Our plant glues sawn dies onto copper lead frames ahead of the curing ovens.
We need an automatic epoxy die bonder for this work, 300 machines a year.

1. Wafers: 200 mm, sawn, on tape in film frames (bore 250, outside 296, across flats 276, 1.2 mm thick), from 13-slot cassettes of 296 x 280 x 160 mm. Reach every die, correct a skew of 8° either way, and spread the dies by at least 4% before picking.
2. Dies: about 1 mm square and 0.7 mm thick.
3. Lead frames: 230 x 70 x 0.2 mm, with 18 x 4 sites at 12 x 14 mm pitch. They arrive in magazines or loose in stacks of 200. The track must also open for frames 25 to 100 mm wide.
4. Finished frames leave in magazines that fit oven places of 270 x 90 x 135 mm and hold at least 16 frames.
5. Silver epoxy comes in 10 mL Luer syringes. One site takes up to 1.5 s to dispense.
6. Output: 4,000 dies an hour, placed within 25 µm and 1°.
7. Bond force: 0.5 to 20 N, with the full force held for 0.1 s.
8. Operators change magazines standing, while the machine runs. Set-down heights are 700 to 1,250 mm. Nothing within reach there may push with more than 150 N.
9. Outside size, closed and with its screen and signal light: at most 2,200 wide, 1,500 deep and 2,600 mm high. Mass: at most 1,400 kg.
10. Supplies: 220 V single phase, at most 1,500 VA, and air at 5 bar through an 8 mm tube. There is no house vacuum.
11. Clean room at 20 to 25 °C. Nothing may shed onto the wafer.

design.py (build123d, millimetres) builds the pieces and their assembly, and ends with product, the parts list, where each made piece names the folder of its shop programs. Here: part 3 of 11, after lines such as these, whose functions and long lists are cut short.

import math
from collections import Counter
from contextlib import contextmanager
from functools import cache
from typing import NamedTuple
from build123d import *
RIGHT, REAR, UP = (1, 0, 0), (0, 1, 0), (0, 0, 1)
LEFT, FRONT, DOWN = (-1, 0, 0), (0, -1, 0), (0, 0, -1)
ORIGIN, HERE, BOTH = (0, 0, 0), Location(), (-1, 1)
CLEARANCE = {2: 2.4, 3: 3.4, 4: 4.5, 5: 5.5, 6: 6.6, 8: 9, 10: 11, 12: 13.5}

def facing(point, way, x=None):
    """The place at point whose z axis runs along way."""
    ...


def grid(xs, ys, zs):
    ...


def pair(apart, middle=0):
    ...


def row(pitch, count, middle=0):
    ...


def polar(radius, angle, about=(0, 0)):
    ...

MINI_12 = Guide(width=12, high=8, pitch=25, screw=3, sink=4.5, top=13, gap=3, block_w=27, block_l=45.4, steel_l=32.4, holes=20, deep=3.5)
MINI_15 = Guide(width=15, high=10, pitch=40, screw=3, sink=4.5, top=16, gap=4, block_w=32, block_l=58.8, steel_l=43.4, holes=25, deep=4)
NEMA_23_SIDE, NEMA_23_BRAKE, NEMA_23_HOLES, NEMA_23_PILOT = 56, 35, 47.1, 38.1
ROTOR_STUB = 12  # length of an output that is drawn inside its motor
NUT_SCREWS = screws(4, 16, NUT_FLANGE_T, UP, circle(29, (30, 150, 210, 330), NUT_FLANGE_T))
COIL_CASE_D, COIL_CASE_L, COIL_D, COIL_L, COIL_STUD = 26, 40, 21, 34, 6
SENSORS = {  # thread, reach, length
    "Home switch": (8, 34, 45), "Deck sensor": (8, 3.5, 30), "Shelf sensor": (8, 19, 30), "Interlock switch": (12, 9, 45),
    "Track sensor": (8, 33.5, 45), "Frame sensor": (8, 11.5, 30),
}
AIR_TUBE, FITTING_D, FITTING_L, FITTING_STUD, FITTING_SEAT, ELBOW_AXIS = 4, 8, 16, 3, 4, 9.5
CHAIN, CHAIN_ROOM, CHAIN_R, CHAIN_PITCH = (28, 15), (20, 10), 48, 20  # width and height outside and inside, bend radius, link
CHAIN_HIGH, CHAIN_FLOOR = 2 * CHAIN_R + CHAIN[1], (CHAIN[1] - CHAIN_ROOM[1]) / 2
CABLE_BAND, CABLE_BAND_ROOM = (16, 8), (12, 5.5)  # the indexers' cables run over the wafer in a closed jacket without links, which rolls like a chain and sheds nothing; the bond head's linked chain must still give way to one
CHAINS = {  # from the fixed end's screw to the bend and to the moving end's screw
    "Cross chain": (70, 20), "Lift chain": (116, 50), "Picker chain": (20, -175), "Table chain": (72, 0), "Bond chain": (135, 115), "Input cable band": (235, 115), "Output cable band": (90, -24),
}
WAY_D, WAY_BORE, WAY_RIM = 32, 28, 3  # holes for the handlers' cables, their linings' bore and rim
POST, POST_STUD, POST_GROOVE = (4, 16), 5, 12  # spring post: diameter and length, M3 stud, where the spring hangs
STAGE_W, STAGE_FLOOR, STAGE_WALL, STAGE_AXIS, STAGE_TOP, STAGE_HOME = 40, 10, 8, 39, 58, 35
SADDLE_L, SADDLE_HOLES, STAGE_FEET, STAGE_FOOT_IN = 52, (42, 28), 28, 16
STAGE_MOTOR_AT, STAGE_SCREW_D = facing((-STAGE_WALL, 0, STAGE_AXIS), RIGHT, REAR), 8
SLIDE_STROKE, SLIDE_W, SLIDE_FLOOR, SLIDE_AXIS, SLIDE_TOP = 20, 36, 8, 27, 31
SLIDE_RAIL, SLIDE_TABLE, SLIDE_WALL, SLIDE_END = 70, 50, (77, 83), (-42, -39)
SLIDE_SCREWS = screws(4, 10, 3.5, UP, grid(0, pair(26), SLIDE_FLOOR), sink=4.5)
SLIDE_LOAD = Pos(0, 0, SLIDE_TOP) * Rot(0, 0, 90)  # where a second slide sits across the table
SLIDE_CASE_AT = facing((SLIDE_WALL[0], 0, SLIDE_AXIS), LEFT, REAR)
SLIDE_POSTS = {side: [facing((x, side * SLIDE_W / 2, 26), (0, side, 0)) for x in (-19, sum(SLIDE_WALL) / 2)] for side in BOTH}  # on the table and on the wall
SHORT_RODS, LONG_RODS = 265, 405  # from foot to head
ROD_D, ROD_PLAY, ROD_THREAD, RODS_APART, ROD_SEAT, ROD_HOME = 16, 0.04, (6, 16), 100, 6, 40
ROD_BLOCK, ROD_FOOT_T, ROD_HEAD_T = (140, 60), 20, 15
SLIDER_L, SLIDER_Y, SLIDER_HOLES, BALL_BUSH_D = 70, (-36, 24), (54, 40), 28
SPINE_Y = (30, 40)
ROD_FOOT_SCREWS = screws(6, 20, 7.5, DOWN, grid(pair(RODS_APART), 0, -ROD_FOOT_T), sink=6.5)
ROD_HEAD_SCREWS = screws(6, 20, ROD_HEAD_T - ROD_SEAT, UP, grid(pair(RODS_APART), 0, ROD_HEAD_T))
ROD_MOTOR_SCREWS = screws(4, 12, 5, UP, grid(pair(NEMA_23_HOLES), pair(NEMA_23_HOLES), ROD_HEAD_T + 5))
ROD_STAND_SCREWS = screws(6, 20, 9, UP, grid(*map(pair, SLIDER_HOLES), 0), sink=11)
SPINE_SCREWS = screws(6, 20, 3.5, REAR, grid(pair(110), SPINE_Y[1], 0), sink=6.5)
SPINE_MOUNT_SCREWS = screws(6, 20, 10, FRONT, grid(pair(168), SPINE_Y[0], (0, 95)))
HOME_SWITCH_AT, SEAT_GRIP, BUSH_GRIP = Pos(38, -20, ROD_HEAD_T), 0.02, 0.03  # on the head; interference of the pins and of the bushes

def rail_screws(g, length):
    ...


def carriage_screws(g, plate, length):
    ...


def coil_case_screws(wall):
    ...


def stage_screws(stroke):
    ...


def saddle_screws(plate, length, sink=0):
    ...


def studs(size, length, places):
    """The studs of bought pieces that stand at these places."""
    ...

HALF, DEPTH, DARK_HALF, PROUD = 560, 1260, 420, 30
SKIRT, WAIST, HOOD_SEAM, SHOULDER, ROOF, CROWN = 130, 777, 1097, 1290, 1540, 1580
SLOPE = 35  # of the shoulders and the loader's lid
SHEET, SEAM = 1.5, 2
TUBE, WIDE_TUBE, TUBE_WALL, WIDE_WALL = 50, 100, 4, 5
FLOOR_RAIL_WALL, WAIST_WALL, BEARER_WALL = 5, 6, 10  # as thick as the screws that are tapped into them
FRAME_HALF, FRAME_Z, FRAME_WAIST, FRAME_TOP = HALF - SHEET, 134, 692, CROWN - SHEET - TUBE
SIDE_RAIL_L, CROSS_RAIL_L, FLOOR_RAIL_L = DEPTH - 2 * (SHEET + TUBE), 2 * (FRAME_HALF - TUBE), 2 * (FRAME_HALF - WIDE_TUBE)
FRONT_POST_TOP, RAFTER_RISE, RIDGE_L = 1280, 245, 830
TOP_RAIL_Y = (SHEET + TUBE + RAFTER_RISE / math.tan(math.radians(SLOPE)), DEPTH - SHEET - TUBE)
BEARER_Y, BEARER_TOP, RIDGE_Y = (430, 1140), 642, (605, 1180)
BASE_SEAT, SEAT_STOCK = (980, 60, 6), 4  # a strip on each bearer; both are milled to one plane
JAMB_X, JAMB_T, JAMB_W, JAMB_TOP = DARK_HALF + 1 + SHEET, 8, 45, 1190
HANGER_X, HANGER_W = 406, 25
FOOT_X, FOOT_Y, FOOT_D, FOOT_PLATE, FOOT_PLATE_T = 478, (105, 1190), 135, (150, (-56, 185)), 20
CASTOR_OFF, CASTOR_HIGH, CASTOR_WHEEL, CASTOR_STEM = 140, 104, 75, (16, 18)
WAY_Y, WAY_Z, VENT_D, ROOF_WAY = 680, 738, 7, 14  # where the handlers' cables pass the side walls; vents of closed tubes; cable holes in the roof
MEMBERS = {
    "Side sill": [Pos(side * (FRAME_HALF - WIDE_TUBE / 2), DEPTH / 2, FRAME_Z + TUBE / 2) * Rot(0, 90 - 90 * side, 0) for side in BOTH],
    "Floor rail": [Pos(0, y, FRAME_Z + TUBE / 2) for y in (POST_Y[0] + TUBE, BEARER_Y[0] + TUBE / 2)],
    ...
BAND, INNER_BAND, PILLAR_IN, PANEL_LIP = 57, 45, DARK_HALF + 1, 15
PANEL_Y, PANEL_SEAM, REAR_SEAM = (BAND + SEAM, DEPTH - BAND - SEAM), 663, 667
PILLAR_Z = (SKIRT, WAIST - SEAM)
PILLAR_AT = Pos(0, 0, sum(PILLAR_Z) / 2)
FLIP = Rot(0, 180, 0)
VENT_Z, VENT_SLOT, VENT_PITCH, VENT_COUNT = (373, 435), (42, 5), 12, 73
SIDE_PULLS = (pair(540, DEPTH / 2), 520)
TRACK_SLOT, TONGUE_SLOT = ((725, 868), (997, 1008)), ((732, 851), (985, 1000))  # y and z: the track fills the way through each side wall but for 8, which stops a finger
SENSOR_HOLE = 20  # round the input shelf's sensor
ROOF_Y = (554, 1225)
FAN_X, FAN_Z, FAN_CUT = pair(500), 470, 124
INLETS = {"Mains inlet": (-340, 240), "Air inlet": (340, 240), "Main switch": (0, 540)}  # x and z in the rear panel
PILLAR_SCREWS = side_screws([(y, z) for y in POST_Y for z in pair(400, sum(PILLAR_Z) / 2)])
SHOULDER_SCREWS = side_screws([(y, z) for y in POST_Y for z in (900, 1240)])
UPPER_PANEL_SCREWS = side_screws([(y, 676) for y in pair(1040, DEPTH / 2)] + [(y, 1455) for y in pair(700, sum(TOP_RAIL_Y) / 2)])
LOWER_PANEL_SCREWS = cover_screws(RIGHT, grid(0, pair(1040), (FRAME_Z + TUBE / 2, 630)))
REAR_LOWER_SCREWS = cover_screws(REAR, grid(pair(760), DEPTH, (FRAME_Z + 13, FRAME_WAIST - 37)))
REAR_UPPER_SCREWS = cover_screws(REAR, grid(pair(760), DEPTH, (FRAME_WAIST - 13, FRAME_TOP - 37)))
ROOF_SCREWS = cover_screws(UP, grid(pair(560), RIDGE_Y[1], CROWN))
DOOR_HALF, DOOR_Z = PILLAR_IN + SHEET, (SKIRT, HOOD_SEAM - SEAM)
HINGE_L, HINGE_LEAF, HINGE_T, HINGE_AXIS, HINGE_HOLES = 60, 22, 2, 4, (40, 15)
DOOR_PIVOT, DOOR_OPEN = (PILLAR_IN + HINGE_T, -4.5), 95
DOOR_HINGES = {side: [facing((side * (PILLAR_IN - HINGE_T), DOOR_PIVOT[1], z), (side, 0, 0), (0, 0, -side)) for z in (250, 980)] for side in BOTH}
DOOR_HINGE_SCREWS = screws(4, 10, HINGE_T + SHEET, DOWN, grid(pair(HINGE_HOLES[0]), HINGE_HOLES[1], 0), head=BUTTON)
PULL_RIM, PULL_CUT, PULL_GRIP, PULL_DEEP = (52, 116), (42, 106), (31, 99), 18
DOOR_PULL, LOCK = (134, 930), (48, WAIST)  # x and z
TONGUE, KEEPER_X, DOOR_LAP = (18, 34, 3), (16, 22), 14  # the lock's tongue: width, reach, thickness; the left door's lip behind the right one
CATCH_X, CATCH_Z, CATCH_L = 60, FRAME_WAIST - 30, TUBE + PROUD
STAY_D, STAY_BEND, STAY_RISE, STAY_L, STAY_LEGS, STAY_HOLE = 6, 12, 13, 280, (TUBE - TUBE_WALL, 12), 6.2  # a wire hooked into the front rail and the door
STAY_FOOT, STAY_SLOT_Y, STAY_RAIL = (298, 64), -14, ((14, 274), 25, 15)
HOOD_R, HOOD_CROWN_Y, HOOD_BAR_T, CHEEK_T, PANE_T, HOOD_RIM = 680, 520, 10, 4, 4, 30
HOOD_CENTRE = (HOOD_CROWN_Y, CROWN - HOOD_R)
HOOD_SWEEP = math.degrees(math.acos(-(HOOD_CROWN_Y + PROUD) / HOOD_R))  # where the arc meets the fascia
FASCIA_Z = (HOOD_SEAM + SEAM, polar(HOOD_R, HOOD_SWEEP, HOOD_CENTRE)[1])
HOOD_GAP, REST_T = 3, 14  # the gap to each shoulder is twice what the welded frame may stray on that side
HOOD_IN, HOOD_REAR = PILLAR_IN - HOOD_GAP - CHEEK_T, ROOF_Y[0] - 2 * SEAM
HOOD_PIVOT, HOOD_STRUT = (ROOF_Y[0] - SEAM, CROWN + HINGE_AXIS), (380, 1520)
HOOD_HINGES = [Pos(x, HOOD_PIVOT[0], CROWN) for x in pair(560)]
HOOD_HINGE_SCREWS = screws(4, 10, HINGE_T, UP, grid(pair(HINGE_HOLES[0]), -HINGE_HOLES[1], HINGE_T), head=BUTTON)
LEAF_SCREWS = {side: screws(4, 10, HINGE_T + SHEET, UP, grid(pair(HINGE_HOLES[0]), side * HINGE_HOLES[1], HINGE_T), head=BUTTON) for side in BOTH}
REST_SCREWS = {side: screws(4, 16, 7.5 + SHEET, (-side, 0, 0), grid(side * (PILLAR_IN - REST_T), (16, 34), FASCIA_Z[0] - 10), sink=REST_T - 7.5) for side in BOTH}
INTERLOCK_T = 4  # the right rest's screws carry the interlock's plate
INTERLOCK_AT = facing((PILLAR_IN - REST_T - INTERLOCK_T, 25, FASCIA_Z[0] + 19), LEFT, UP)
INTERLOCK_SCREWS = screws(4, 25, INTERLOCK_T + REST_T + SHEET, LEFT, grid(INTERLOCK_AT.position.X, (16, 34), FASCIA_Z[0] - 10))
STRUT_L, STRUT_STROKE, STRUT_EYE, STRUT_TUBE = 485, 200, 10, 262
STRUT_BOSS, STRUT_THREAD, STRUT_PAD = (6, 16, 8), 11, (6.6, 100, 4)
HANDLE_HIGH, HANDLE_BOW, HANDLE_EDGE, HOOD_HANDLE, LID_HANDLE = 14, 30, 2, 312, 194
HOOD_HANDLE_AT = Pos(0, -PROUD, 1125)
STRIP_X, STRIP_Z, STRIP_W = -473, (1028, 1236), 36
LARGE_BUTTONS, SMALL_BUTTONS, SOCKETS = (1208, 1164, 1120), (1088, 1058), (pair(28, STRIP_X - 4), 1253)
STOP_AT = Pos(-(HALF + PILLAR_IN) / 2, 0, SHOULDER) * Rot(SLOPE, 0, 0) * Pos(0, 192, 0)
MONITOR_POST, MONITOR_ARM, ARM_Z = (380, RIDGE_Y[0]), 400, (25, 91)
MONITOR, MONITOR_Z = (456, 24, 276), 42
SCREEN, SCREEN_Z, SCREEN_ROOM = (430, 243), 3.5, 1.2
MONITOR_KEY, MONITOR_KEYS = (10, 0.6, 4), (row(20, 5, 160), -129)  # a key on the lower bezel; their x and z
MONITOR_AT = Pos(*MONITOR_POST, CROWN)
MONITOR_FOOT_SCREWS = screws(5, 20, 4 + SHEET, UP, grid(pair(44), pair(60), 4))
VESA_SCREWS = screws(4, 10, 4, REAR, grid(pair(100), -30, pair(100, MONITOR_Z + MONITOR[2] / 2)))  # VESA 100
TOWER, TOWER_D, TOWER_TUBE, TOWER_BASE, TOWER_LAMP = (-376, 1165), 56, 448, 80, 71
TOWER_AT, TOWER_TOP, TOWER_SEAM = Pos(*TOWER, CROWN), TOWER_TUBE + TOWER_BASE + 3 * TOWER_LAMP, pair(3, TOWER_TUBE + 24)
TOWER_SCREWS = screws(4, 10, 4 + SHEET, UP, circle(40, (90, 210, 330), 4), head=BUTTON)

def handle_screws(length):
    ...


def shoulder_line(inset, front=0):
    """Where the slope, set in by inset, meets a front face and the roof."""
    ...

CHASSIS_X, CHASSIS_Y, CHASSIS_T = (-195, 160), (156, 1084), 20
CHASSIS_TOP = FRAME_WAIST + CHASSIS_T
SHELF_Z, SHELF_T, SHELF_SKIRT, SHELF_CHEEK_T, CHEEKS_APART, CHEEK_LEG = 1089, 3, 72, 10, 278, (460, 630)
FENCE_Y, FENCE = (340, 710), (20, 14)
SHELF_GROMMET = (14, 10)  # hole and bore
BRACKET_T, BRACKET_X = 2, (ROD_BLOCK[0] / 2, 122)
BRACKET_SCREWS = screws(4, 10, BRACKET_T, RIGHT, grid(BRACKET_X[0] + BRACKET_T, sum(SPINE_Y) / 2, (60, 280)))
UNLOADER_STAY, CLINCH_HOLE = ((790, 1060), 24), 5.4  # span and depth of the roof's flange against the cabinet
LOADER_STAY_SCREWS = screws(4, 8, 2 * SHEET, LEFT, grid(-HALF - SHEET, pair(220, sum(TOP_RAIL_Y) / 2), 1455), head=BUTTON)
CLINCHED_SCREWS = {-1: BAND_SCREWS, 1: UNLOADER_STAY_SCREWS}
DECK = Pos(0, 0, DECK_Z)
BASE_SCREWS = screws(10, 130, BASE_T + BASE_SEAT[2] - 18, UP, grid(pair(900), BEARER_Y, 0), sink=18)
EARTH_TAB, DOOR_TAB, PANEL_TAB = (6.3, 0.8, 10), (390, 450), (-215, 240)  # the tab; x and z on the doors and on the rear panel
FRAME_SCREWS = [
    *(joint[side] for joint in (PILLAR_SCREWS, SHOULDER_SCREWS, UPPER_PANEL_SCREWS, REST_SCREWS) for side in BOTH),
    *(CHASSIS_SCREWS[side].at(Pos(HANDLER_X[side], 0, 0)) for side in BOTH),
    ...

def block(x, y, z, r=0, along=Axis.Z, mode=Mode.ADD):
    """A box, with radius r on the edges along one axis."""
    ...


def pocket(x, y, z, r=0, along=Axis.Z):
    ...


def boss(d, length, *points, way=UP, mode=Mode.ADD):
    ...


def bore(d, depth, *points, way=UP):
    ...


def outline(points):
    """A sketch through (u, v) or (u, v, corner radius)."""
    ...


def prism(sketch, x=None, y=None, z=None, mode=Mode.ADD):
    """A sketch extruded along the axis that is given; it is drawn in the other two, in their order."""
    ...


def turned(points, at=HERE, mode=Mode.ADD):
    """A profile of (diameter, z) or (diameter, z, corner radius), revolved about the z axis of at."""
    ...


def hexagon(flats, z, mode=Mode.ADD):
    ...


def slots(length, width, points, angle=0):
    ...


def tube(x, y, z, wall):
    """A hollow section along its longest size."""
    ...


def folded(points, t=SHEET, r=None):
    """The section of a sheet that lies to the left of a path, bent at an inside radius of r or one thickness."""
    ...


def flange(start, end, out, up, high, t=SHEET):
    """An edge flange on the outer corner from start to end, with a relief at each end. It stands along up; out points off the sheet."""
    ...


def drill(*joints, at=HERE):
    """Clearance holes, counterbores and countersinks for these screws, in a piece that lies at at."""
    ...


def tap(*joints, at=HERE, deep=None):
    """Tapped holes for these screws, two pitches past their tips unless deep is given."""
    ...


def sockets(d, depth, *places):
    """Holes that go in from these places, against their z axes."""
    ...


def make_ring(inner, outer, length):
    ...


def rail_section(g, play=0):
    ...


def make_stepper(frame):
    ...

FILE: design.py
def make_belt(large, small, apart, wide, t):
    lean = math.degrees(math.acos((large - small) / 2 / apart))
    with BuildPart() as belt:
        for grow, mode in ((t, Mode.ADD), (0, Mode.SUBTRACT)):
            a, b = large / 2 + grow, small / 2 + grow
            with BuildSketch():
                with BuildLine():
                    ThreePointArc(polar(a, lean), (-a, 0), polar(a, -lean))
                    ThreePointArc(polar(b, lean, (apart, 0)), (apart + b, 0), polar(b, -lean, (apart, 0)))
                    for side in BOTH:
                        Line(polar(a, side * lean), polar(b, side * lean, (apart, 0)))
                make_face()
            extrude(amount=wide, mode=mode)
    return belt.part


@cache
def make_stage_body(stroke):
    inside = stroke + 2 * STAGE_HOME
    with BuildPart() as body:
        block((0, inside), STAGE_W, (0, STAGE_FLOOR))
        prism(Pos(0, STAGE_FLOOR) * rail_section(MINI_15), x=(0, inside))
        block((-STAGE_WALL, 0), STAGE_W, (0, STAGE_TOP - 1))
        block((inside, inside + STAGE_WALL), STAGE_W, (0, STAGE_AXIS + 11))
        add(STAGE_MOTOR_AT * make_stepper(14))
        bore(STAGE_SCREW_D + 0.1, STAGE_WALL + ROTOR_STUB, (0, 0, STAGE_AXIS), way=LEFT)
        bore(6, STAGE_WALL, (inside, 0, STAGE_AXIS), way=RIGHT)
        drill(stage_screws(stroke))
    return body.part


@cache
def make_stage_saddle():
    with BuildPart() as saddle:
        block(SADDLE_L, STAGE_W, (STAGE_FLOOR + MINI_15.top, STAGE_TOP))
        block(MINI_15.block_l, MINI_15.block_w, (STAGE_FLOOR + MINI_15.gap, STAGE_FLOOR + MINI_15.top))
        prism(Pos(0, STAGE_FLOOR) * rail_section(MINI_15, 0.05), x=MINI_15.block_l, mode=Mode.SUBTRACT)
        bore(STAGE_SCREW_D + 0.1, SADDLE_L, (-SADDLE_L / 2, 0, STAGE_AXIS), way=RIGHT)
        tap(saddle_screws(8, 16))
    return saddle.part


@cache
def make_sensor(name):
    """A threaded barrel with its lock nut."""
    d, reach, length = SENSORS[name]
    with BuildPart() as sensor:
        turned([(0, -reach), (d, -reach), (d, length - reach - 3), (d - 3, length - reach), (0, length - reach)])
        hexagon(d + 5, (0, 4))
    return sensor.part


def tube_socket(at):
    """The body of a push-in fitting along z, with its release collar."""
    turned([(0, 0), (FITTING_D, 0), (FITTING_D, FITTING_L - 2), (6, FITTING_L - 2), (6, FITTING_L - 1), (FITTING_D, FITTING_L - 1), (FITTING_D, FITTING_L), (0, FITTING_L)], at)
    sockets(AIR_TUBE, FITTING_L - FITTING_SEAT, at * Pos(0, 0, FITTING_L))
    sockets(2.5, FITTING_L, at * Pos(0, 0, FITTING_L))


@cache
def make_fitting():
    with BuildPart() as fitting:
        boss(5, FITTING_STUD, way=DOWN)
        tube_socket(HERE)
        bore(2.5, FITTING_STUD, way=DOWN)
    return fitting.part


@cache
def make_elbow():
    with BuildPart() as elbow:
        turned([(0, -FITTING_STUD), (5, -FITTING_STUD), (5, 0), (7, 0), (7, 4), (8.6, 4), (8.6, ELBOW_AXIS + 4.5), (0, ELBOW_AXIS + 4.5)])
        hexagon(8, (0, 3))
        tube_socket(facing((0, 0, ELBOW_AXIS), RIGHT))
        bore(2.4, FITTING_STUD + ELBOW_AXIS + 1, (0, 0, -FITTING_STUD))
    return elbow.part


@cache
def make_grommet(hole, inside):
    """The panel's face is z = 0."""
    rim = hole + 2 * WAY_RIM
    with BuildPart() as grommet:
        turned([(inside, 2, 1), (rim, 2, 1), (rim, 0), (hole, 0), (hole, -SHEET), (rim, -SHEET), (rim, -SHEET - 2, 1), (inside, -SHEET - 2, 1)])
    return grommet.part


@cache
def make_clinch_nut():
    with BuildPart() as nut:
        turned([(4, -0.9), (CLINCH_HOLE, -0.9), (CLINCH_HOLE, 0), (7.9, 0), (7.9, 2), (4, 2)])
    return nut.part


def chain_band(bend, end, high):
    half, middle = CHAIN_PITCH / 2, CHAIN_HIGH / 2
    with BuildSketch() as band:
        with BuildLine():
            for r in pair(high, CHAIN_R):
                Line((-half, middle - r), (bend, middle - r))
                CenterArc((bend, middle), r, -90, 180)
                Line((bend, middle + r), (end - half, middle + r))
            for x, z in ((-half, middle - CHAIN_R), (end - half, middle + CHAIN_R)):
                Line(*((x, v) for v in pair(high, z)))
        make_face()
    return band.sketch


@cache
def make_drag_chain(name):
    """The fixed end lies on z = 0 about its screw; the chain runs along x and bends back over itself."""
    (bend, end), window = CHAINS[name], CHAIN_PITCH / 2
    with BuildPart() as chain:
        prism(chain_band(bend, end, CHAIN[1]), y=CHAIN[0])
        prism(chain_band(bend, end, CHAIN_ROOM[1]), y=CHAIN_ROOM[0], mode=Mode.SUBTRACT)
        links = [Pos(bend, 0, CHAIN_HIGH / 2) * Rot(0, angle, 0) * Pos(0, 0, CHAIN_R) for angle in row(24, 7, 90)]
        for start, z, inward in ((0, CHAIN[1] / 2, 1), (end, CHAIN_HIGH - CHAIN[1] / 2, -1)):
            links += [Pos(x, 0, z) for x in range(start + CHAIN_PITCH, bend - 4, CHAIN_PITCH)]
            pocket(pair(CHAIN_PITCH, start), CHAIN_ROOM[0], (z, z + inward * CHAIN[1]))  # open end brackets
            bore(CLEARANCE[4], CHAIN[1], (start, 0, z), way=(0, 0, -inward))
        with Locations(*links):
            pocket(window, CHAIN_ROOM[0], CHAIN[1] + 2)
    return chain.part


def make_cable_band(name):
    """Lies as a drag chain does, with a clamp at each end."""
    bend, end = CHAINS[name]
    with BuildPart() as band:
        prism(chain_band(bend, end, CABLE_BAND[1]), y=CABLE_BAND[0])
        prism(chain_band(bend, end, CABLE_BAND_ROOM[1]), y=CABLE_BAND_ROOM[0], mode=Mode.SUBTRACT)
        for x, z, inward in ((0, 0, 1), (end, CHAIN_HIGH, -1)):
            block(pair(CHAIN_PITCH, x), CABLE_BAND[0], (z, z + inward * CHAIN[1] / 2))
            pocket(pair(CHAIN_PITCH, x), CABLE_BAND_ROOM[0], (z + inward * CHAIN_FLOOR, z + inward * CHAIN[1]))
            bore(CLEARANCE[4], CHAIN_FLOOR, (x, 0, z), way=(0, 0, inward))
    return band.part


# ---- Coil slide


@cache
def make_slide_base():
    start, high = SLIDE_END[0], SLIDE_AXIS + COIL_CASE_D / 2
    with BuildPart() as base:
        prism(outline([(start, 0), (SLIDE_WALL[1], 0), (SLIDE_WALL[1], high), (SLIDE_WALL[0], high), (SLIDE_WALL[0], SLIDE_FLOOR), (start, SLIDE_FLOOR)]), y=SLIDE_W)
        block(SLIDE_END, SLIDE_W, (0, SLIDE_TOP))
        drill(SLIDE_SCREWS, coil_case_screws(6).at(SLIDE_CASE_AT))
        tap(rail_screws(MINI_12, SLIDE_RAIL).at(Pos(0, 0, SLIDE_FLOOR)), deep=SLIDE_FLOOR)
        tap(studs(3, POST_STUD, [SLIDE_POSTS[side][1] for side in BOTH]))
    return base.part


@cache
def make_slide_table():
    seat = SLIDE_FLOOR + MINI_12.top
    with BuildPart() as table:
        block(SLIDE_TABLE, SLIDE_W, (seat, SLIDE_TOP))
        drill(carriage_screws(MINI_12, SLIDE_TOP - seat, 8).at(Pos(0, 0, SLIDE_FLOOR)))
        tap(SLIDE_SCREWS.at(SLIDE_LOAD), deep=SLIDE_TOP - seat)
        bore(4, COIL_STUD + 1, (SLIDE_TABLE / 2, 0, SLIDE_AXIS), way=LEFT)  # M4 for the coil's stud
        tap(studs(3, POST_STUD, [SLIDE_POSTS[side][0] for side in BOTH]))
    return table.part


# ---- Rod slide


@cache
def make_rod_foot():
    with BuildPart() as foot:
        block(*ROD_BLOCK, (-ROD_FOOT_T, 0))
        bore(ROD_D, ROD_SEAT, *grid(pair(RODS_APART), 0, 0), way=DOWN)
        bore(12 - BUSH_GRIP, 8, way=DOWN)
        drill(ROD_FOOT_SCREWS, ROD_STAND_SCREWS)
        tap(SPINE_SCREWS.at(Pos(0, 0, -ROD_FOOT_T / 2)))
    return foot.part


@cache
def make_rod_head():
    with BuildPart() as head:
        block(*ROD_BLOCK, (0, ROD_HEAD_T))
        bore(ROD_D, ROD_SEAT, *grid(pair(RODS_APART), 0, 0))
        bore(NEMA_23_PILOT + 0.1, ROD_HEAD_T)
        sockets(8, ROD_HEAD_T, HOME_SWITCH_AT)  # M8 x 1
        drill(ROD_HEAD_SCREWS)
        tap(ROD_MOTOR_SCREWS, deep=ROD_HEAD_T)
        tap(SPINE_SCREWS.at(Pos(0, 0, ROD_HEAD_T / 2)))
    return head.part


@cache
def make_guide_rod(length):
    with BuildPart() as rod:
        boss(ROD_D - ROD_PLAY, length + 2 * ROD_SEAT, (0, 0, -ROD_SEAT))
        chamfer(rod.edges().filter_by(GeomType.CIRCLE), 0.5)
        bore(*ROD_THREAD, (0, 0, -ROD_SEAT), (0, 0, length + ROD_SEAT - ROD_THREAD[1]))  # M6 in both ends
    return rod.part


@cache
def make_slider():
    with BuildPart() as slider:
        block(ROD_BLOCK[0], SLIDER_Y, SLIDER_L, 4)
        bore(BALL_BUSH_D - BUSH_GRIP, SLIDER_L, *grid(pair(RODS_APART), 0, -SLIDER_L / 2))
        bore(20, SLIDER_L, (0, 0, -SLIDER_L / 2))
        tap(NUT_SCREWS.at(Pos(0, 0, SLIDER_L / 2)))
        tap(ROD_STAND_SCREWS.at(facing((0, SLIDER_Y[0] - ROD_FOOT_T, 0), FRONT, RIGHT)), deep=17)
    return slider.part


def spine_screws(length):
    return SPINE_SCREWS.at(Pos(0, 0, -ROD_FOOT_T / 2), Pos(0, 0, length + ROD_HEAD_T / 2))


@cache
def make_spine(length):
    with BuildPart() as spine:
        block(190 if length == SHORT_RODS else ROD_BLOCK[0], SPINE_Y, (-ROD_FOOT_T, length + ROD_HEAD_T))
        drill(spine_screws(length))
        if length == SHORT_RODS:
            drill(SPINE_MOUNT_SCREWS)
        else:
            tap(BRACKET_SCREWS)
    return spine.part


# ---- Frame


def member(name, x, y, z, wall=None):
    """A frame member, tapped for all that is screwed to it."""
    with BuildPart() as bar:
        tube(x, y, z, wall) if wall else block(x, y, z)
        for place in MEMBERS[name]:
            room = (place * bar.part).bounding_box()
            for s in FRAME_SCREWS:
                mouths = [(seat, (seat * Pos(0, 0, -s.grip - 1)).position) for seat in s.seats]
                seats = [seat for seat, p in mouths if all(lo < v < hi for lo, v, hi in zip(room.min, p, room.max))]
                if seats:
                    tap(s._replace(seats=seats), at=place, deep=wall or x)
    return bar.part


@cache
def make_side_sill():
    with BuildPart() as sill:
        add(member("Side sill", WIDE_TUBE, SIDE_RAIL_L, TUBE, WIDE_WALL))
        bore(24, TUBE, *grid(FOOT_X - FRAME_HALF + WIDE_TUBE / 2, [y - DEPTH / 2 for y in FOOT_Y], -TUBE / 2))  # room for the feet's studs
    return sill.part


@cache
def make_floor_rail():
    return member("Floor rail", FLOOR_RAIL_L, TUBE, TUBE, FLOOR_RAIL_WALL)


@cache
def make_waist_rail():
    with BuildPart() as rail:
        add(member("Waist rail", TUBE, SIDE_RAIL_L, WIDE_TUBE, WAIST_WALL))
        bore(WAY_D, WIDE_TUBE, *grid(0, pair(2 * WAY_Y - DEPTH), -WIDE_TUBE / 2))  # one for each side of the machine
    return rail.part


@cache
def make_bearer():
    return member("Bearer", CROSS_RAIL_L, WIDE_TUBE, TUBE, BEARER_WALL)


@cache
def make_base_seat():
    with BuildPart() as seat:
        block(*BASE_SEAT[:2], (0, BASE_SEAT[2]))
        drill(BASE_SCREWS.at(DECK), at=Pos(0, BEARER_Y[0], BEARER_TOP))
    return seat.part


@cache
def make_cross_rail(name):
    return member(name, CROSS_RAIL_L, TUBE, TUBE, TUBE_WALL)


def make_front_rail():
    with BuildPart() as bar:
        add(make_cross_rail("Front rail"))
        bore(STAY_HOLE, TUBE_WALL, *grid(pair(2 * STAY_FOOT[0]), STAY_FOOT[1] - MEMBERS["Front rail"][0].position.Y, TUBE / 2), way=DOWN)
    return bar.part


def make_roof_rail():
    with BuildPart() as rail:
        add(make_cross_rail("Roof rail"))
        bore(VENT_D, TUBE_WALL, (0, 0, -TUBE / 2))
    return rail.part


@cache
def make_post(name, top):
    return member(name, TUBE, TUBE, (0, top - FRAME_Z), TUBE_WALL)


@cache
def make_top_rail():
    return member("Top rail", TUBE, TOP_RAIL_Y[1] - TOP_RAIL_Y[0], WIDE_TUBE, TUBE_WALL)


def make_ridge(name, cable_at, out):
    """A cable comes in from the roof and leaves through the wall toward out."""
    with BuildPart() as ridge:
        add(member(name, RIDGE_L, WIDE_TUBE, TUBE, WIDE_WALL))
        bore(ROOF_WAY, WIDE_WALL, (cable_at[0], cable_at[1] - MEMBERS[name][0].position.Y, TUBE / 2), way=DOWN)
        bore(ROOF_WAY, WIDE_TUBE / 2, (cable_at[0], 0, 0), way=out)
    return ridge.part


@cache
def make_door_jamb():
    return member("Door jamb", JAMB_T, JAMB_W, (0, JAMB_TOP - FRAME_Z))


@cache
def make_rafter():
    """Along y from its top edge; both ends are mitred to stand plumb."""
    length, mitre = RAFTER_RISE / math.sin(math.radians(SLOPE)), TUBE * math.tan(math.radians(SLOPE))
    with BuildPart() as rafter:
        tube(TUBE, (-mitre, length), (-TUBE, 0), TUBE_WALL)
        prism(outline([(0, 0), (length, 0), (length - mitre, -TUBE), (-mitre, -TUBE)]), x=TUBE, mode=Mode.INTERSECT)
        bore(VENT_D, TUBE_WALL, (0, 200, -TUBE))
    return rafter.part

@cache
def make_strut_hanger():
    """Reaches in from the rafter; its inner end is x = 0."""
    with BuildPart() as hanger:
        block((0, FRAME_HALF - TUBE - HANGER_X), HANGER_W, HANGER_W)
        bore(6, STRUT_THREAD + 2, way=RIGHT)  # M6 for the strut's pin
    return hanger.part


@cache
def make_foot_plate():
    with BuildPart() as plate:
        block(*FOOT_PLATE, (0, FOOT_PLATE_T), 8)
        bore(20, FOOT_PLATE_T)  # M20 x 1.5 for the foot
        bore(CASTOR_STEM[0], FOOT_PLATE_T, (0, CASTOR_OFF, 0))  # M16 for the castor
    return plate.part


@cache
def make_foot():
    with BuildPart() as foot:
        turned([(0, 18), (FOOT_D, 18), (FOOT_D, 29, 4), (36, 35), (30, 44), (20, 44), (20, FRAME_Z + 14), (0, FRAME_Z + 14)])
        hexagon(24, (44, 58))
    return foot.part


@cache
def make_foot_pad():
    with BuildPart() as pad:
        turned([(0, 0), (FOOT_D - 4, 0, 3), (FOOT_D - 4, 18), (0, 18)])
    return pad.part


@cache
def make_castor():
    trail, axle = 22, CASTOR_WHEEL / 2 - CASTOR_HIGH
    with BuildPart() as castor:
        boss(*CASTOR_STEM)
        hexagon(55, (-6, 0))
        boss(64, 12, (0, 0, -6), way=DOWN)
        prism(outline([(-24, -18), (28, -18), (trail + 14, axle - 12, 10), (trail - 12, axle - 12, 10)]), x=52)
        pocket(44, (-30, 50), (-CASTOR_HIGH, -22))
        boss(CASTOR_WHEEL, 38, (-19, trail, axle), way=RIGHT)
        boss(12, 53, (-26.5, trail, axle), way=RIGHT)
    return castor.part


# ---- Pillars, shoulders and panels


def make_pillar(path):
    with BuildPart() as pillar:
        prism(folded(path), z=PILLAR_Z[1] - PILLAR_Z[0])
        drill(PILLAR_SCREWS[1], at=PILLAR_AT)
    return pillar.part


@cache
def make_front_pillar():
    with BuildPart() as pillar:
        add(make_pillar([(PILLAR_IN, INNER_BAND), (PILLAR_IN, 0), (HALF, 0), (HALF, BAND)]))
        for side, place in ((1, PILLAR_AT), (-1, PILLAR_AT * FLIP)):
            drill(DOOR_HINGE_SCREWS.at(DOOR_HINGES[side][0]), at=place)
    return pillar.part


@cache
def make_rear_pillar():
    return make_pillar([(HALF, DEPTH - BAND), (HALF, DEPTH), (PILLAR_IN, DEPTH)])


@cache
def make_right_shoulder():
    foot = WAIST + SEAM
    with BuildPart() as shoulder:
        prism(folded([(DEPTH, foot), (DEPTH, ROOF), *shoulder_line(0)[::-1], (0, foot)]), x=(PILLAR_IN + SHEET, FRAME_HALF))
    return shoulder.part


def make_left_shoulder():
    with BuildPart() as shoulder:
        mirror(make_right_shoulder(), Plane.YZ)
        bore(22.3, SHEET, *grid(STRIP_X, 0, LARGE_BUTTONS), way=REAR)
        bore(16.2, SHEET, *grid(STRIP_X, 0, SMALL_BUTTONS), way=REAR)
        bore(8.2, SHEET, *grid(SOCKETS[0], 0, SOCKETS[1]), way=REAR)
        with Locations(STOP_AT):
            bore(22.3, SHEET, way=DOWN)
    return shoulder.part


@cache
def make_outer_band():
    foot, r = WAIST + SEAM, 2 * SHEET
    outer = [(0, foot), *((*corner, r) for corner in shoulder_line(0)), (DEPTH, ROOF, r), (DEPTH, foot)]
    inner = [(BAND, foot), *shoulder_line(BAND), (DEPTH - BAND, ROOF - BAND), (DEPTH - BAND, foot)]
    with BuildPart() as band:
        prism(outline(outer + inner[::-1]), x=SHEET)
        drill(SHOULDER_SCREWS[1], at=Pos(HALF - SHEET / 2, 0, 0))
    return band.part


@cache
def make_inner_band():
    foot, r, place = WAIST + SEAM, 2 * SHEET, Pos(PILLAR_IN + SHEET / 2, 0, 0)
    outer = [(0, foot), *((*corner, r) for corner in shoulder_line(0)), (HOOD_REAR, ROOF)]
    inner = [(INNER_BAND, foot), *shoulder_line(INNER_BAND), (HOOD_REAR, ROOF - INNER_BAND)]
    with BuildPart() as band:
        prism(outline(outer + inner[::-1]), x=SHEET)
        drill(DOOR_HINGE_SCREWS.at(DOOR_HINGES[1][1]), REST_SCREWS[1], at=place)
    return band.part


def make_switch_strip():
    middle = sum(STRIP_Z) / 2
    with BuildPart() as strip:
        prism(slots(STRIP_Z[1] - STRIP_Z[0], STRIP_W, [(0, 0)], 90), y=(-1, 0))
        for d, heights in ((22.3, LARGE_BUTTONS), (16.2, SMALL_BUTTONS)):
            bore(d, 1, *grid(0, 0, [z - middle for z in heights]), way=FRONT)
    return strip.part


@cache
def make_lower_panel():
    """Its face is x = 0."""
    wide, lip = PANEL_Y[1] - PANEL_Y[0], (FRAME_Z + TUBE + 2, FRAME_WAIST - WIDE_TUBE - 2)
    with BuildPart() as panel:
        block((-SHEET, 0), wide, (SKIRT, PANEL_SEAM - 1))
        for side in BOTH:
            flange(*grid(0, side * wide / 2, lip), (0, side, 0), LEFT, PANEL_LIP)
        for y in SIDE_PULLS[0]:
            pocket((-SHEET, 0), pair(PULL_CUT[1], y - DEPTH / 2), pair(PULL_CUT[0], SIDE_PULLS[1]))
        drill(LOWER_PANEL_SCREWS)
        prism(slots(*VENT_SLOT, [(y, z) for y in row(VENT_PITCH, VENT_COUNT) for z in VENT_Z], 90), x=(-SHEET, 0), mode=Mode.SUBTRACT)
    return panel.part


def make_upper_panel(side):
    """Its face is x = 0."""
    sheet, foot, top = (-side * SHEET, 0), PANEL_SEAM + 1, ROOF - PANEL_Y[0]
    with BuildPart() as panel:
        prism(outline([(PANEL_Y[0], foot), *shoulder_line(PANEL_Y[0]), (PANEL_Y[1], top), (PANEL_Y[1], foot)]), x=sheet)
        for y, out, end in zip(PANEL_Y, (FRONT, REAR), (1200, FRAME_TOP - WIDE_TUBE - 2)):
            flange(*grid(0, y, (FRAME_WAIST + 2, end)), out, (-side, 0, 0), PANEL_LIP)
        for slot in (TRACK_SLOT, TONGUE_SLOT):
            pocket(sheet, *slot, 2, Axis.X)
        pocket(sheet, (CHASSIS_Y[0] - 2, CHASSIS_Y[1] + 2), (FRAME_WAIST - 2, CHASSIS_TOP + 2), 1, Axis.X)
        bore(WAY_D, SHEET, (0, WAY_Y, WAY_Z), way=(-side, 0, 0))
        drill(UPPER_PANEL_SCREWS[side], at=Pos(side * HALF, 0, 0))
        bore(SHELF_GROMMET[0] if side > 0 else SENSOR_HOLE, SHEET, (0, sum(FENCE_Y) / 2, SHELF_Z + FENCE[1] / 2), way=(-side, 0, 0))
        bore(CLINCH_HOLE, SHEET, *[(0, seat.position.Y, seat.position.Z) for seat in CLINCHED_SCREWS[side].seats], way=(-side, 0, 0))
        if side < 0:
            drill(LOADER_STAY_SCREWS, at=Pos(-HALF, 0, 0))
    return panel.part


def make_rear_lower_panel():
    wide = 2 * (PILLAR_IN - SEAM)
    with BuildPart() as panel:
        block(wide, (-SHEET, 0), (SKIRT, REAR_SEAM - 1))
        for side in BOTH:
            flange(*grid(side * wide / 2, 0, (FRAME_Z + TUBE + 8, FRAME_WAIST - TUBE - 2)), (side, 0, 0), FRONT, PANEL_LIP)
        for x in FAN_X:
            pocket(pair(FAN_CUT, x), (-SHEET, 0), pair(FAN_CUT, FAN_Z))
        for (x, z), d in zip(INLETS.values(), (22.3, 16.2, 22.3)):
            bore(d, SHEET, (x, 0, z), way=FRONT)
        drill(REAR_LOWER_SCREWS, at=Pos(0, DEPTH, 0))
    return panel.part


def make_rear_upper_panel():
    wide = 2 * (PILLAR_IN - SEAM)
    with BuildPart() as panel:
        prism(folded([(0, REAR_SEAM + 1), (0, ROOF), (-28, ROOF)]), x=wide)
        for side in BOTH:
            flange(*grid(side * wide / 2, 0, (FRAME_WAIST + 2, FRAME_TOP - TUBE - 2)), (side, 0, 0), FRONT, PANEL_LIP)
        drill(REAR_UPPER_SCREWS, at=Pos(0, DEPTH, 0))
    return panel.part


def make_roof():
    """Its top is z = 0."""
    drop, rear, place = CROWN - ROOF + 8, RIDGE_Y[1] + WIDE_TUBE / 2 + SHEET, Pos(0, 0, CROWN)
    with BuildPart() as roof:
        block(2 * DARK_HALF, (ROOF_Y[0], rear), (-SHEET, 0))
        for side in BOTH:
            flange(*grid(side * DARK_HALF, (ROOF_Y[0] - 2 * SHEET - 0.5, rear), 0), (side, 0, 0), DOWN, drop)
        flange(*grid(pair(2 * DARK_HALF), rear, 0), REAR, DOWN, drop)
        drill(ROOF_SCREWS, LEAF_SCREWS[1].at(*HOOD_HINGES), MONITOR_FOOT_SCREWS.at(MONITOR_AT), TOWER_SCREWS.at(TOWER_AT), at=place)
        bore(ROOF_WAY, SHEET, (*MONITOR_POST, 0), (*TOWER, 0), way=DOWN)
    return roof.part


# ---- Doors


def make_door(side):
    """Its face is y = 0."""
    edges, deep = (side * SEAM, side * DOOR_HALF), PROUD - SEAM
    with BuildPart() as door:
        block(edges, (0, SHEET), DOOR_Z)
        for x, out in zip(edges, (-side, side)):
            flange(*grid(x, 0, DOOR_Z), (out, 0, 0), REAR, deep)
        if side < 0:  # the right door shuts over this lip
            prism(folded([(-SEAM, deep - 1), (-SEAM, PROUD), (DOOR_LAP - SEAM, PROUD)]), z=pair(DOOR_Z[1] - DOOR_Z[0] - 4 * SHEET - 1, sum(DOOR_Z) / 2))
        for z, out in zip(DOOR_Z, (DOWN, UP)):
            flange(*grid(edges, 0, z), out, REAR, deep)
        for hinge in DOOR_HINGES[side]:
            pocket(pair(4, side * DOOR_HALF), (deep - 7.5, deep), pair(HINGE_L + 2, hinge.position.Z))
        pocket(pair(PULL_CUT[0], side * DOOR_PULL[0]), (0, SHEET), pair(PULL_CUT[1], DOOR_PULL[1]))
        if side > 0:
            bore(19.2, SHEET, (LOCK[0], 0, LOCK[1]), way=REAR)
    return door.part


@cache
def make_hinge_leaf(side):
    """The leaf toward +y carries the pin, the other turns on it. Both lie on z = 0; the pin runs along x."""
    third, gap = HINGE_L / 3, 0.1
    with BuildPart() as leaf:
        block(HINGE_L, (side * (HINGE_AXIS + 1), side * HINGE_LEAF), (0, HINGE_T))
        for start, length in ((-HINGE_L / 2, third), (third / 2, third)) if side > 0 else ((gap - third / 2, third - 2 * gap),):
            boss(2 * HINGE_AXIS - 0.4, length, (start, 0, HINGE_AXIS), way=RIGHT)
            block((start, start + length), (0, side * HINGE_LEAF), (0, HINGE_T))
        boss(4 if side > 0 else 4.1, HINGE_L, (-HINGE_L / 2, 0, HINGE_AXIS), way=RIGHT, mode=Mode.ADD if side > 0 else Mode.SUBTRACT)
        drill(LEAF_SCREWS[side])
    return leaf.part


def barbs(across, wide):
    """Two catches that snap behind a panel whose face is z = 0."""
    for side in BOTH:
        x = side * across / 2
        prism(outline([(x - side * 0.5, -SHEET), (x + side * 0.5, -SHEET), (x - side * 0.5, -SHEET - 6)]), y=wide)


@cache
def make_pull():
    with BuildPart() as pull:
        block(*PULL_RIM, (0, 2), 4)
        block(PULL_CUT[0] - 0.1, PULL_CUT[1] - 0.1, (-PULL_DEEP, 0), 2)
        barbs(PULL_CUT[0], 30)
        pocket(*PULL_GRIP, (0, 2), 2)
        pocket(PULL_CUT[0] - 3, PULL_CUT[1] - 3, (1.5 - PULL_DEEP, 0), 2)
    return pull.part


@cache
def make_door_catch():
    with BuildPart() as catch:
        turned([(0, -6), (6, -6), (6, 0), (24, 0), (24, 4), (14, 8), (14, CATCH_L - 16), (22, CATCH_L - 14), (22, CATCH_L), (0, CATCH_L)])
    return catch.part


def stay_pin(angle):
    """The x, on the shut door, of the place where the stay's hook stands when the door is open so far."""
    x, y, _ = (Rot(0, 0, -angle) * Pos(STAY_FOOT[0] - DOOR_PIVOT[0], STAY_FOOT[1] - DOOR_PIVOT[1], 0)).position
    return DOOR_PIVOT[0] + x - math.sqrt(STAY_L**2 - (DOOR_PIVOT[1] + y - STAY_SLOT_Y) ** 2)


@cache
def make_stay_rail():
    """Welded into the right door, and upside down into the left. The end of its slot stops the door."""
    x, deep, high = STAY_RAIL
    back, start, end = SHEET - PROUD, stay_pin(0) - 3, stay_pin(DOOR_OPEN) - (STAY_HOLE - STAY_D) / 2
    with BuildPart() as rail:
        prism(folded([(back, high), (back, -BRACKET_T / 2), (back + deep, -BRACKET_T / 2)], BRACKET_T), x=x)
        with BuildSketch():
            SlotCenterPoint(((start + end) / 2, STAY_SLOT_Y), (end, STAY_SLOT_Y), STAY_HOLE)
        extrude(amount=BRACKET_T, both=True, mode=Mode.SUBTRACT)
    return rail.part


@cache
def make_door_stay():
    with BuildPart() as stay:
        with BuildLine(Plane.XZ):
            FilletPolyline((0, -STAY_LEGS[0]), (0, STAY_RISE), (STAY_L, STAY_RISE), (STAY_L, -STAY_LEGS[1]), radius=STAY_BEND)
        with BuildSketch(Plane.XY.offset(-STAY_LEGS[0])):
            Circle(STAY_D / 2)
        sweep()
    return stay.part


@cache
def make_earth_tab():
    wide, thick, long = EARTH_TAB
    with BuildPart() as tab:
        block(wide, long, (0, thick))
        block(wide, thick, (0, long))
    return tab.part


@cache
def make_panel_part(size, rim, high, behind, cap=0):
    """A button, socket or fitting: its rim bears on z = 0, and its threaded neck goes through the panel."""
    with BuildPart() as part:
        turned([(0, -behind), (size - 2, -behind), (size - 2, -12), (size, -12), (size, 0), (rim, 0), (rim, high, 1), (0, high)])
        if cap:
            boss(0.74 * rim, abs(cap), (0, 0, high + min(cap, 0)), mode=Mode.ADD if cap > 0 else Mode.SUBTRACT)
    return part.part


def make_lock():
    with BuildPart() as lock:
        add(make_panel_part(19, 23, 3, PROUD))
        bore(12.1, PROUD + 3, (0, 0, -PROUD))
    return lock.part


def make_lock_plug():
    with BuildPart() as plug:
        turned([(0, -PROUD - 1), (12, -PROUD - 1), (12, 3), (16, 3), (16, 4), (0, 4)])
        block(7, 7, (-PROUD - 0.9 - TONGUE[2], -PROUD))
        pocket(1.6, 8, (-8, 4))
        bore(4, 11, (0, 0, -PROUD - 1 - TONGUE[2]))
    return plug.part


def make_lock_tongue():
    wide, reach, thick = TONGUE
    with BuildPart() as tongue:
        block(wide, (-reach, wide / 2), (0, thick), 6)
        pocket(7.2, 7.2, (0, thick))
    return tongue.part


def make_lock_keeper():
    """Stands on the front rail; a quarter turn puts the lock's tongue behind its finger."""
    (front, rear), throat, top = pair(36, MEMBERS["Front rail"][0].position.Y), LOCK[1] - 30, LOCK[1] + TONGUE[0] / 2
    with BuildPart() as keeper:
        prism(outline([(front, FRAME_WAIST), (rear, FRAME_WAIST), (rear, throat - 30, 6), (30, throat, 6), (0.5, throat, 3), (0.5, top, 2), (-15, top, 3), (-15, throat - 20, 6), (front, throat - 45, 6)]), x=KEEPER_X)
    return keeper.part


def make_stop_collar():
    with BuildPart() as collar:
        turned([(0, -47), (20, -47), (20, -12), (22, -12), (22, 0), (78, 0), (74, 24, 1), (68, 24, 1), (64, 4), (29.5, 4), (29.5, 15), (16.1, 15), (16.1, -5), (0, -5)])
    return collar.part


def make_stop_mushroom():
    with BuildPart() as head:
        turned([(0, 0), (16, 0), (16, 20), (40, 20), (40, 34, 5), (20, 39), (0, 39)])
    return head.part


# ---- Hood


def hood_arc(outer, thick, start, end):
    with BuildSketch() as arc:
        with BuildLine():
            for r in (outer, outer - thick):
                CenterArc(HOOD_CENTRE, r, start, end - start)
            for angle in (start, end):
                Line(polar(outer, angle, HOOD_CENTRE), polar(outer - thick, angle, HOOD_CENTRE))
        make_face()
    return arc.sketch


@cache
def make_hood_cheek():
    lap = 34  # how far it reaches inside the shoulder
    with BuildPart() as cheek:
        with BuildSketch(Plane.YZ):
            with BuildLine():
                CenterArc(HOOD_CENTRE, HOOD_R, 90, HOOD_SWEEP - 90)
                Polyline((-PROUD, FASCIA_Z[1]), (-PROUD, FASCIA_Z[0]), (lap, FASCIA_Z[0]), *shoulder_line(lap), (HOOD_REAR, ROOF - lap), (HOOD_REAR, CROWN), (HOOD_CROWN_Y, CROWN))
            make_face()
            with Locations(HOOD_STRUT):
                Circle(CLEARANCE[6] / 2, mode=Mode.SUBTRACT)  # for the tip of the strut's pin
        extrude(amount=CHEEK_T / 2, both=True)
    return cheek.part


def make_hood_fascia():
    with BuildPart() as fascia:
        prism(folded([(-PROUD + 16, FASCIA_Z[1]), (-PROUD, FASCIA_Z[1]), (-PROUD, FASCIA_Z[0]), (-SEAM, FASCIA_Z[0])]), x=2 * HOOD_IN)
        drill(handle_screws(HOOD_HANDLE).at(HOOD_HANDLE_AT))
    return fascia.part


def hood_foot(radius):
    """The angle at which an arc of the hood stands on the fascia's top lip."""
    return 180 - math.degrees(math.asin((FASCIA_Z[1] - HOOD_CENTRE[1]) / radius))


def make_hood_bow():
    """The rolled frame under the pane."""
    seat, rim = HOOD_R - PANE_T, math.degrees(HOOD_RIM / HOOD_R)
    end = hood_foot(seat - SHEET)
    with BuildPart() as bow:
        prism(hood_arc(seat, SHEET, 90, end), x=2 * HOOD_IN)
        prism(hood_arc(HOOD_R, 10, 90 + rim, end - rim), x=2 * (HOOD_IN - HOOD_RIM), mode=Mode.SUBTRACT)
    return bow.part


def make_hood_pane():
    with BuildPart() as pane:
        prism(hood_arc(HOOD_R, PANE_T, 90.1, hood_foot(HOOD_R - PANE_T) - 0.05), x=2 * HOOD_IN - 2)
    return pane.part


def make_hood_bar():
    with BuildPart() as bar:
        block(2 * HOOD_IN, (0, HOOD_REAR - HOOD_CROWN_Y), (-HOOD_BAR_T, 0))
        tap(HOOD_HINGE_SCREWS.at(*HOOD_HINGES), at=Pos(0, HOOD_CROWN_Y, CROWN), deep=HOOD_BAR_T)
    return bar.part


@cache
def make_hood_rest():
    with BuildPart() as rest:
        block(REST_T, 32, 20, 2, Axis.X)
        drill(REST_SCREWS[1], at=Pos(PILLAR_IN - REST_T / 2, 25, FASCIA_Z[0] - 10))
    return rest.part


def make_interlock_plate():
    with BuildPart() as plate:
        block((-39, 13), 32, (-INTERLOCK_T, 0), 3)
        bore(12, INTERLOCK_T, way=DOWN)  # M12 x 1
        drill(INTERLOCK_SCREWS, at=INTERLOCK_AT)
    return plate.part


def make_handle(length):
    """A bow whose feet stand on y = 0."""
    foot, end, thick = 30, 4, 6
    with BuildPart() as handle:
        with BuildSketch():
            with BuildLine():
                ThreePointArc((-length / 2, -end), (0, -HANDLE_BOW), (length / 2, -end))
                ThreePointArc((foot - length / 2, 0), (0, thick - HANDLE_BOW), (length / 2 - foot, 0))
                for side in BOTH:
                    Polyline((side * length / 2, -end), (side * length / 2, 0), (side * (length / 2 - foot), 0))
            make_face()
        extrude(amount=HANDLE_HIGH / 2, both=True)
        fillet(handle.edges().filter_by(GeomType.CIRCLE).group_by(SortBy.LENGTH)[-1], HANDLE_EDGE)
        tap(handle_screws(length))
    return handle.part


def strut_eye():
    boss(16, STRUT_EYE, (-STRUT_EYE / 2, 0, 0), way=RIGHT)
    bore(8.1, STRUT_EYE, (-STRUT_EYE / 2, 0, 0), way=RIGHT)


@cache
def make_strut_tube():
    """Along z from its eye."""
    with BuildPart() as strut:
        turned([(0, 6), (8, 6), (8, 20), (18, 20), (18, STRUT_TUBE), (8.1, STRUT_TUBE), (8.1, STRUT_TUBE - 20), (15, STRUT_TUBE - 20), (15, STRUT_TUBE - 30 - STRUT_STROKE), (0, STRUT_TUBE - 30 - STRUT_STROKE)])
        strut_eye()
    return strut.part


@cache
def make_strut_rod():
    """Along -z from its eye."""
    piston = STRUT_TUBE - 20 - STRUT_L
    with BuildPart() as rod:
        turned([(0, -6), (8, -6), (8, piston), (14.9, piston), (14.9, piston - 10), (0, piston - 10)])
        strut_eye()
    return rod.part


@cache
def make_strut_pin():
    """Shoulder screw, ISO 7379, whose shoulder stands on z = 0."""
    with BuildPart() as pin:
        turned([(0, -STRUT_THREAD), (6, -STRUT_THREAD), (6, 0), (7.96, 0), (7.96, 10.2), (13, 10.2), (13, 15.7), (0, 15.7)])
        hexagon(4, (12.4, 15.7), Mode.SUBTRACT)
    return pin.part


# ---- Monitor and tower


def make_monitor_post():
    with BuildPart() as post:
        block(64, 80, (0, 4), 8)
        turned([(0, 4), (34, 4), (34, ARM_Z[0] - 6), (54, ARM_Z[0]), (24, ARM_Z[0]), (24, ARM_Z[1]), (58, ARM_Z[1]), (58, ARM_Z[1] + 7, 3), (0, ARM_Z[1] + 7)])
        bore(ROOF_WAY, ARM_Z[1])
        pocket((0, 15), ROOF_WAY - 2, pair(36, sum(ARM_Z) / 2), 5, Axis.X)
        drill(MONITOR_FOOT_SCREWS)
    return post.part


def make_monitor_arm():
    with BuildPart() as arm:
        block((0, MONITOR_ARM), 30, ARM_Z, 4, Axis.X)
        for x, d in ((0, 60), (MONITOR_ARM, 54)):
            boss(d, ARM_Z[1] - ARM_Z[0], (x, 0, ARM_Z[0]))
            bore(24.1, ARM_Z[1], (x, 0, 0))
        pocket((0, MONITOR_ARM), 20, pair(50, sum(ARM_Z) / 2), 2, Axis.X)  # cable channel
        for z in row(16, 3, sum(ARM_Z) / 2):  # seams of the knuckle
            add(Pos(0, 0, z) * make_ring(58, 60, 1) & Solid.make_box(50, 60, ARM_Z[1], Plane((-30, -30, 0))), mode=Mode.SUBTRACT)
    return arm.part


def make_monitor_head():
    middle = MONITOR_Z + MONITOR[2] / 2
    with BuildPart() as head:
        turned([(0, ARM_Z[0] - 8), (48, ARM_Z[0] - 8, 3), (48, ARM_Z[0]), (24, ARM_Z[0]), (24, ARM_Z[1]), (40, ARM_Z[1]), (40, middle + 25, 5), (0, middle + 25)])
        block(30, (-30, 0), pair(36, middle))
        block(118, (-34, -30), pair(118, middle), 8, Axis.Y)
        bore(ROOF_WAY, middle + 10 - ARM_Z[0], (0, 0, ARM_Z[0]))
        pocket((-15, 0), ROOF_WAY - 2, pair(36, sum(ARM_Z) / 2), 5, Axis.X)
        pocket(ROOF_WAY - 2, (-34, 0), pair(24, middle - 3), 5, Axis.Y)
        drill(VESA_SCREWS)
    return head.part


def make_monitor():
    """Its back is y = 0."""
    wide, thick, high = MONITOR
    with BuildPart() as case:
        block(wide, (-thick, 0), high, 4, Axis.Y)
        chamfer(case.faces().sort_by(Axis.Y)[-1].edges(), 3)
        pocket(SCREEN[0] + 2 * SCREEN_ROOM, (-thick, 3 - thick), pair(SCREEN[1] + 2 * SCREEN_ROOM, SCREEN_Z))
        for x in MONITOR_KEYS[0]:
            block(pair(MONITOR_KEY[0], x), (-thick - MONITOR_KEY[1], -thick), pair(MONITOR_KEY[2], MONITOR_KEYS[1]), 1.5, Axis.Y)
        tap(VESA_SCREWS, at=Pos(0, -34, MONITOR_Z + high / 2))
    return case.part


def make_screen():
    thick = MONITOR[1]
    with BuildPart() as screen:
        block(SCREEN[0], (1.5 - thick, 3 - thick), pair(SCREEN[1], SCREEN_Z))
    return screen.part


def make_tower_stem():
    seat, top = TOWER_TUBE + TOWER_BASE, TOWER_TOP
    with BuildPart() as stem:
        turned([(14, 0), (52, 0), (52, 4), (20, 4), (20, TOWER_TUBE - 10), (TOWER_D - 6, TOWER_TUBE), (TOWER_D, TOWER_TUBE + 8), (TOWER_D, seat), (14, seat), (14, top), (4, top), (4, top + 5), (0, top + 5), (0, TOWER_TUBE), (14, TOWER_TUBE)])
        turned([(TOWER_D, TOWER_SEAM[0]), (TOWER_D - 2, TOWER_SEAM[0]), (TOWER_D - 2, TOWER_SEAM[1]), (TOWER_D, TOWER_SEAM[1])], mode=Mode.SUBTRACT)
        drill(TOWER_SCREWS)
    return stem.part


def make_tower_cap():
    with BuildPart() as cap:
        turned([(0, 6), (4, 6), (4, 0), (TOWER_D, 0), (TOWER_D, 8, 4), (0, 8)])
    return cap.part
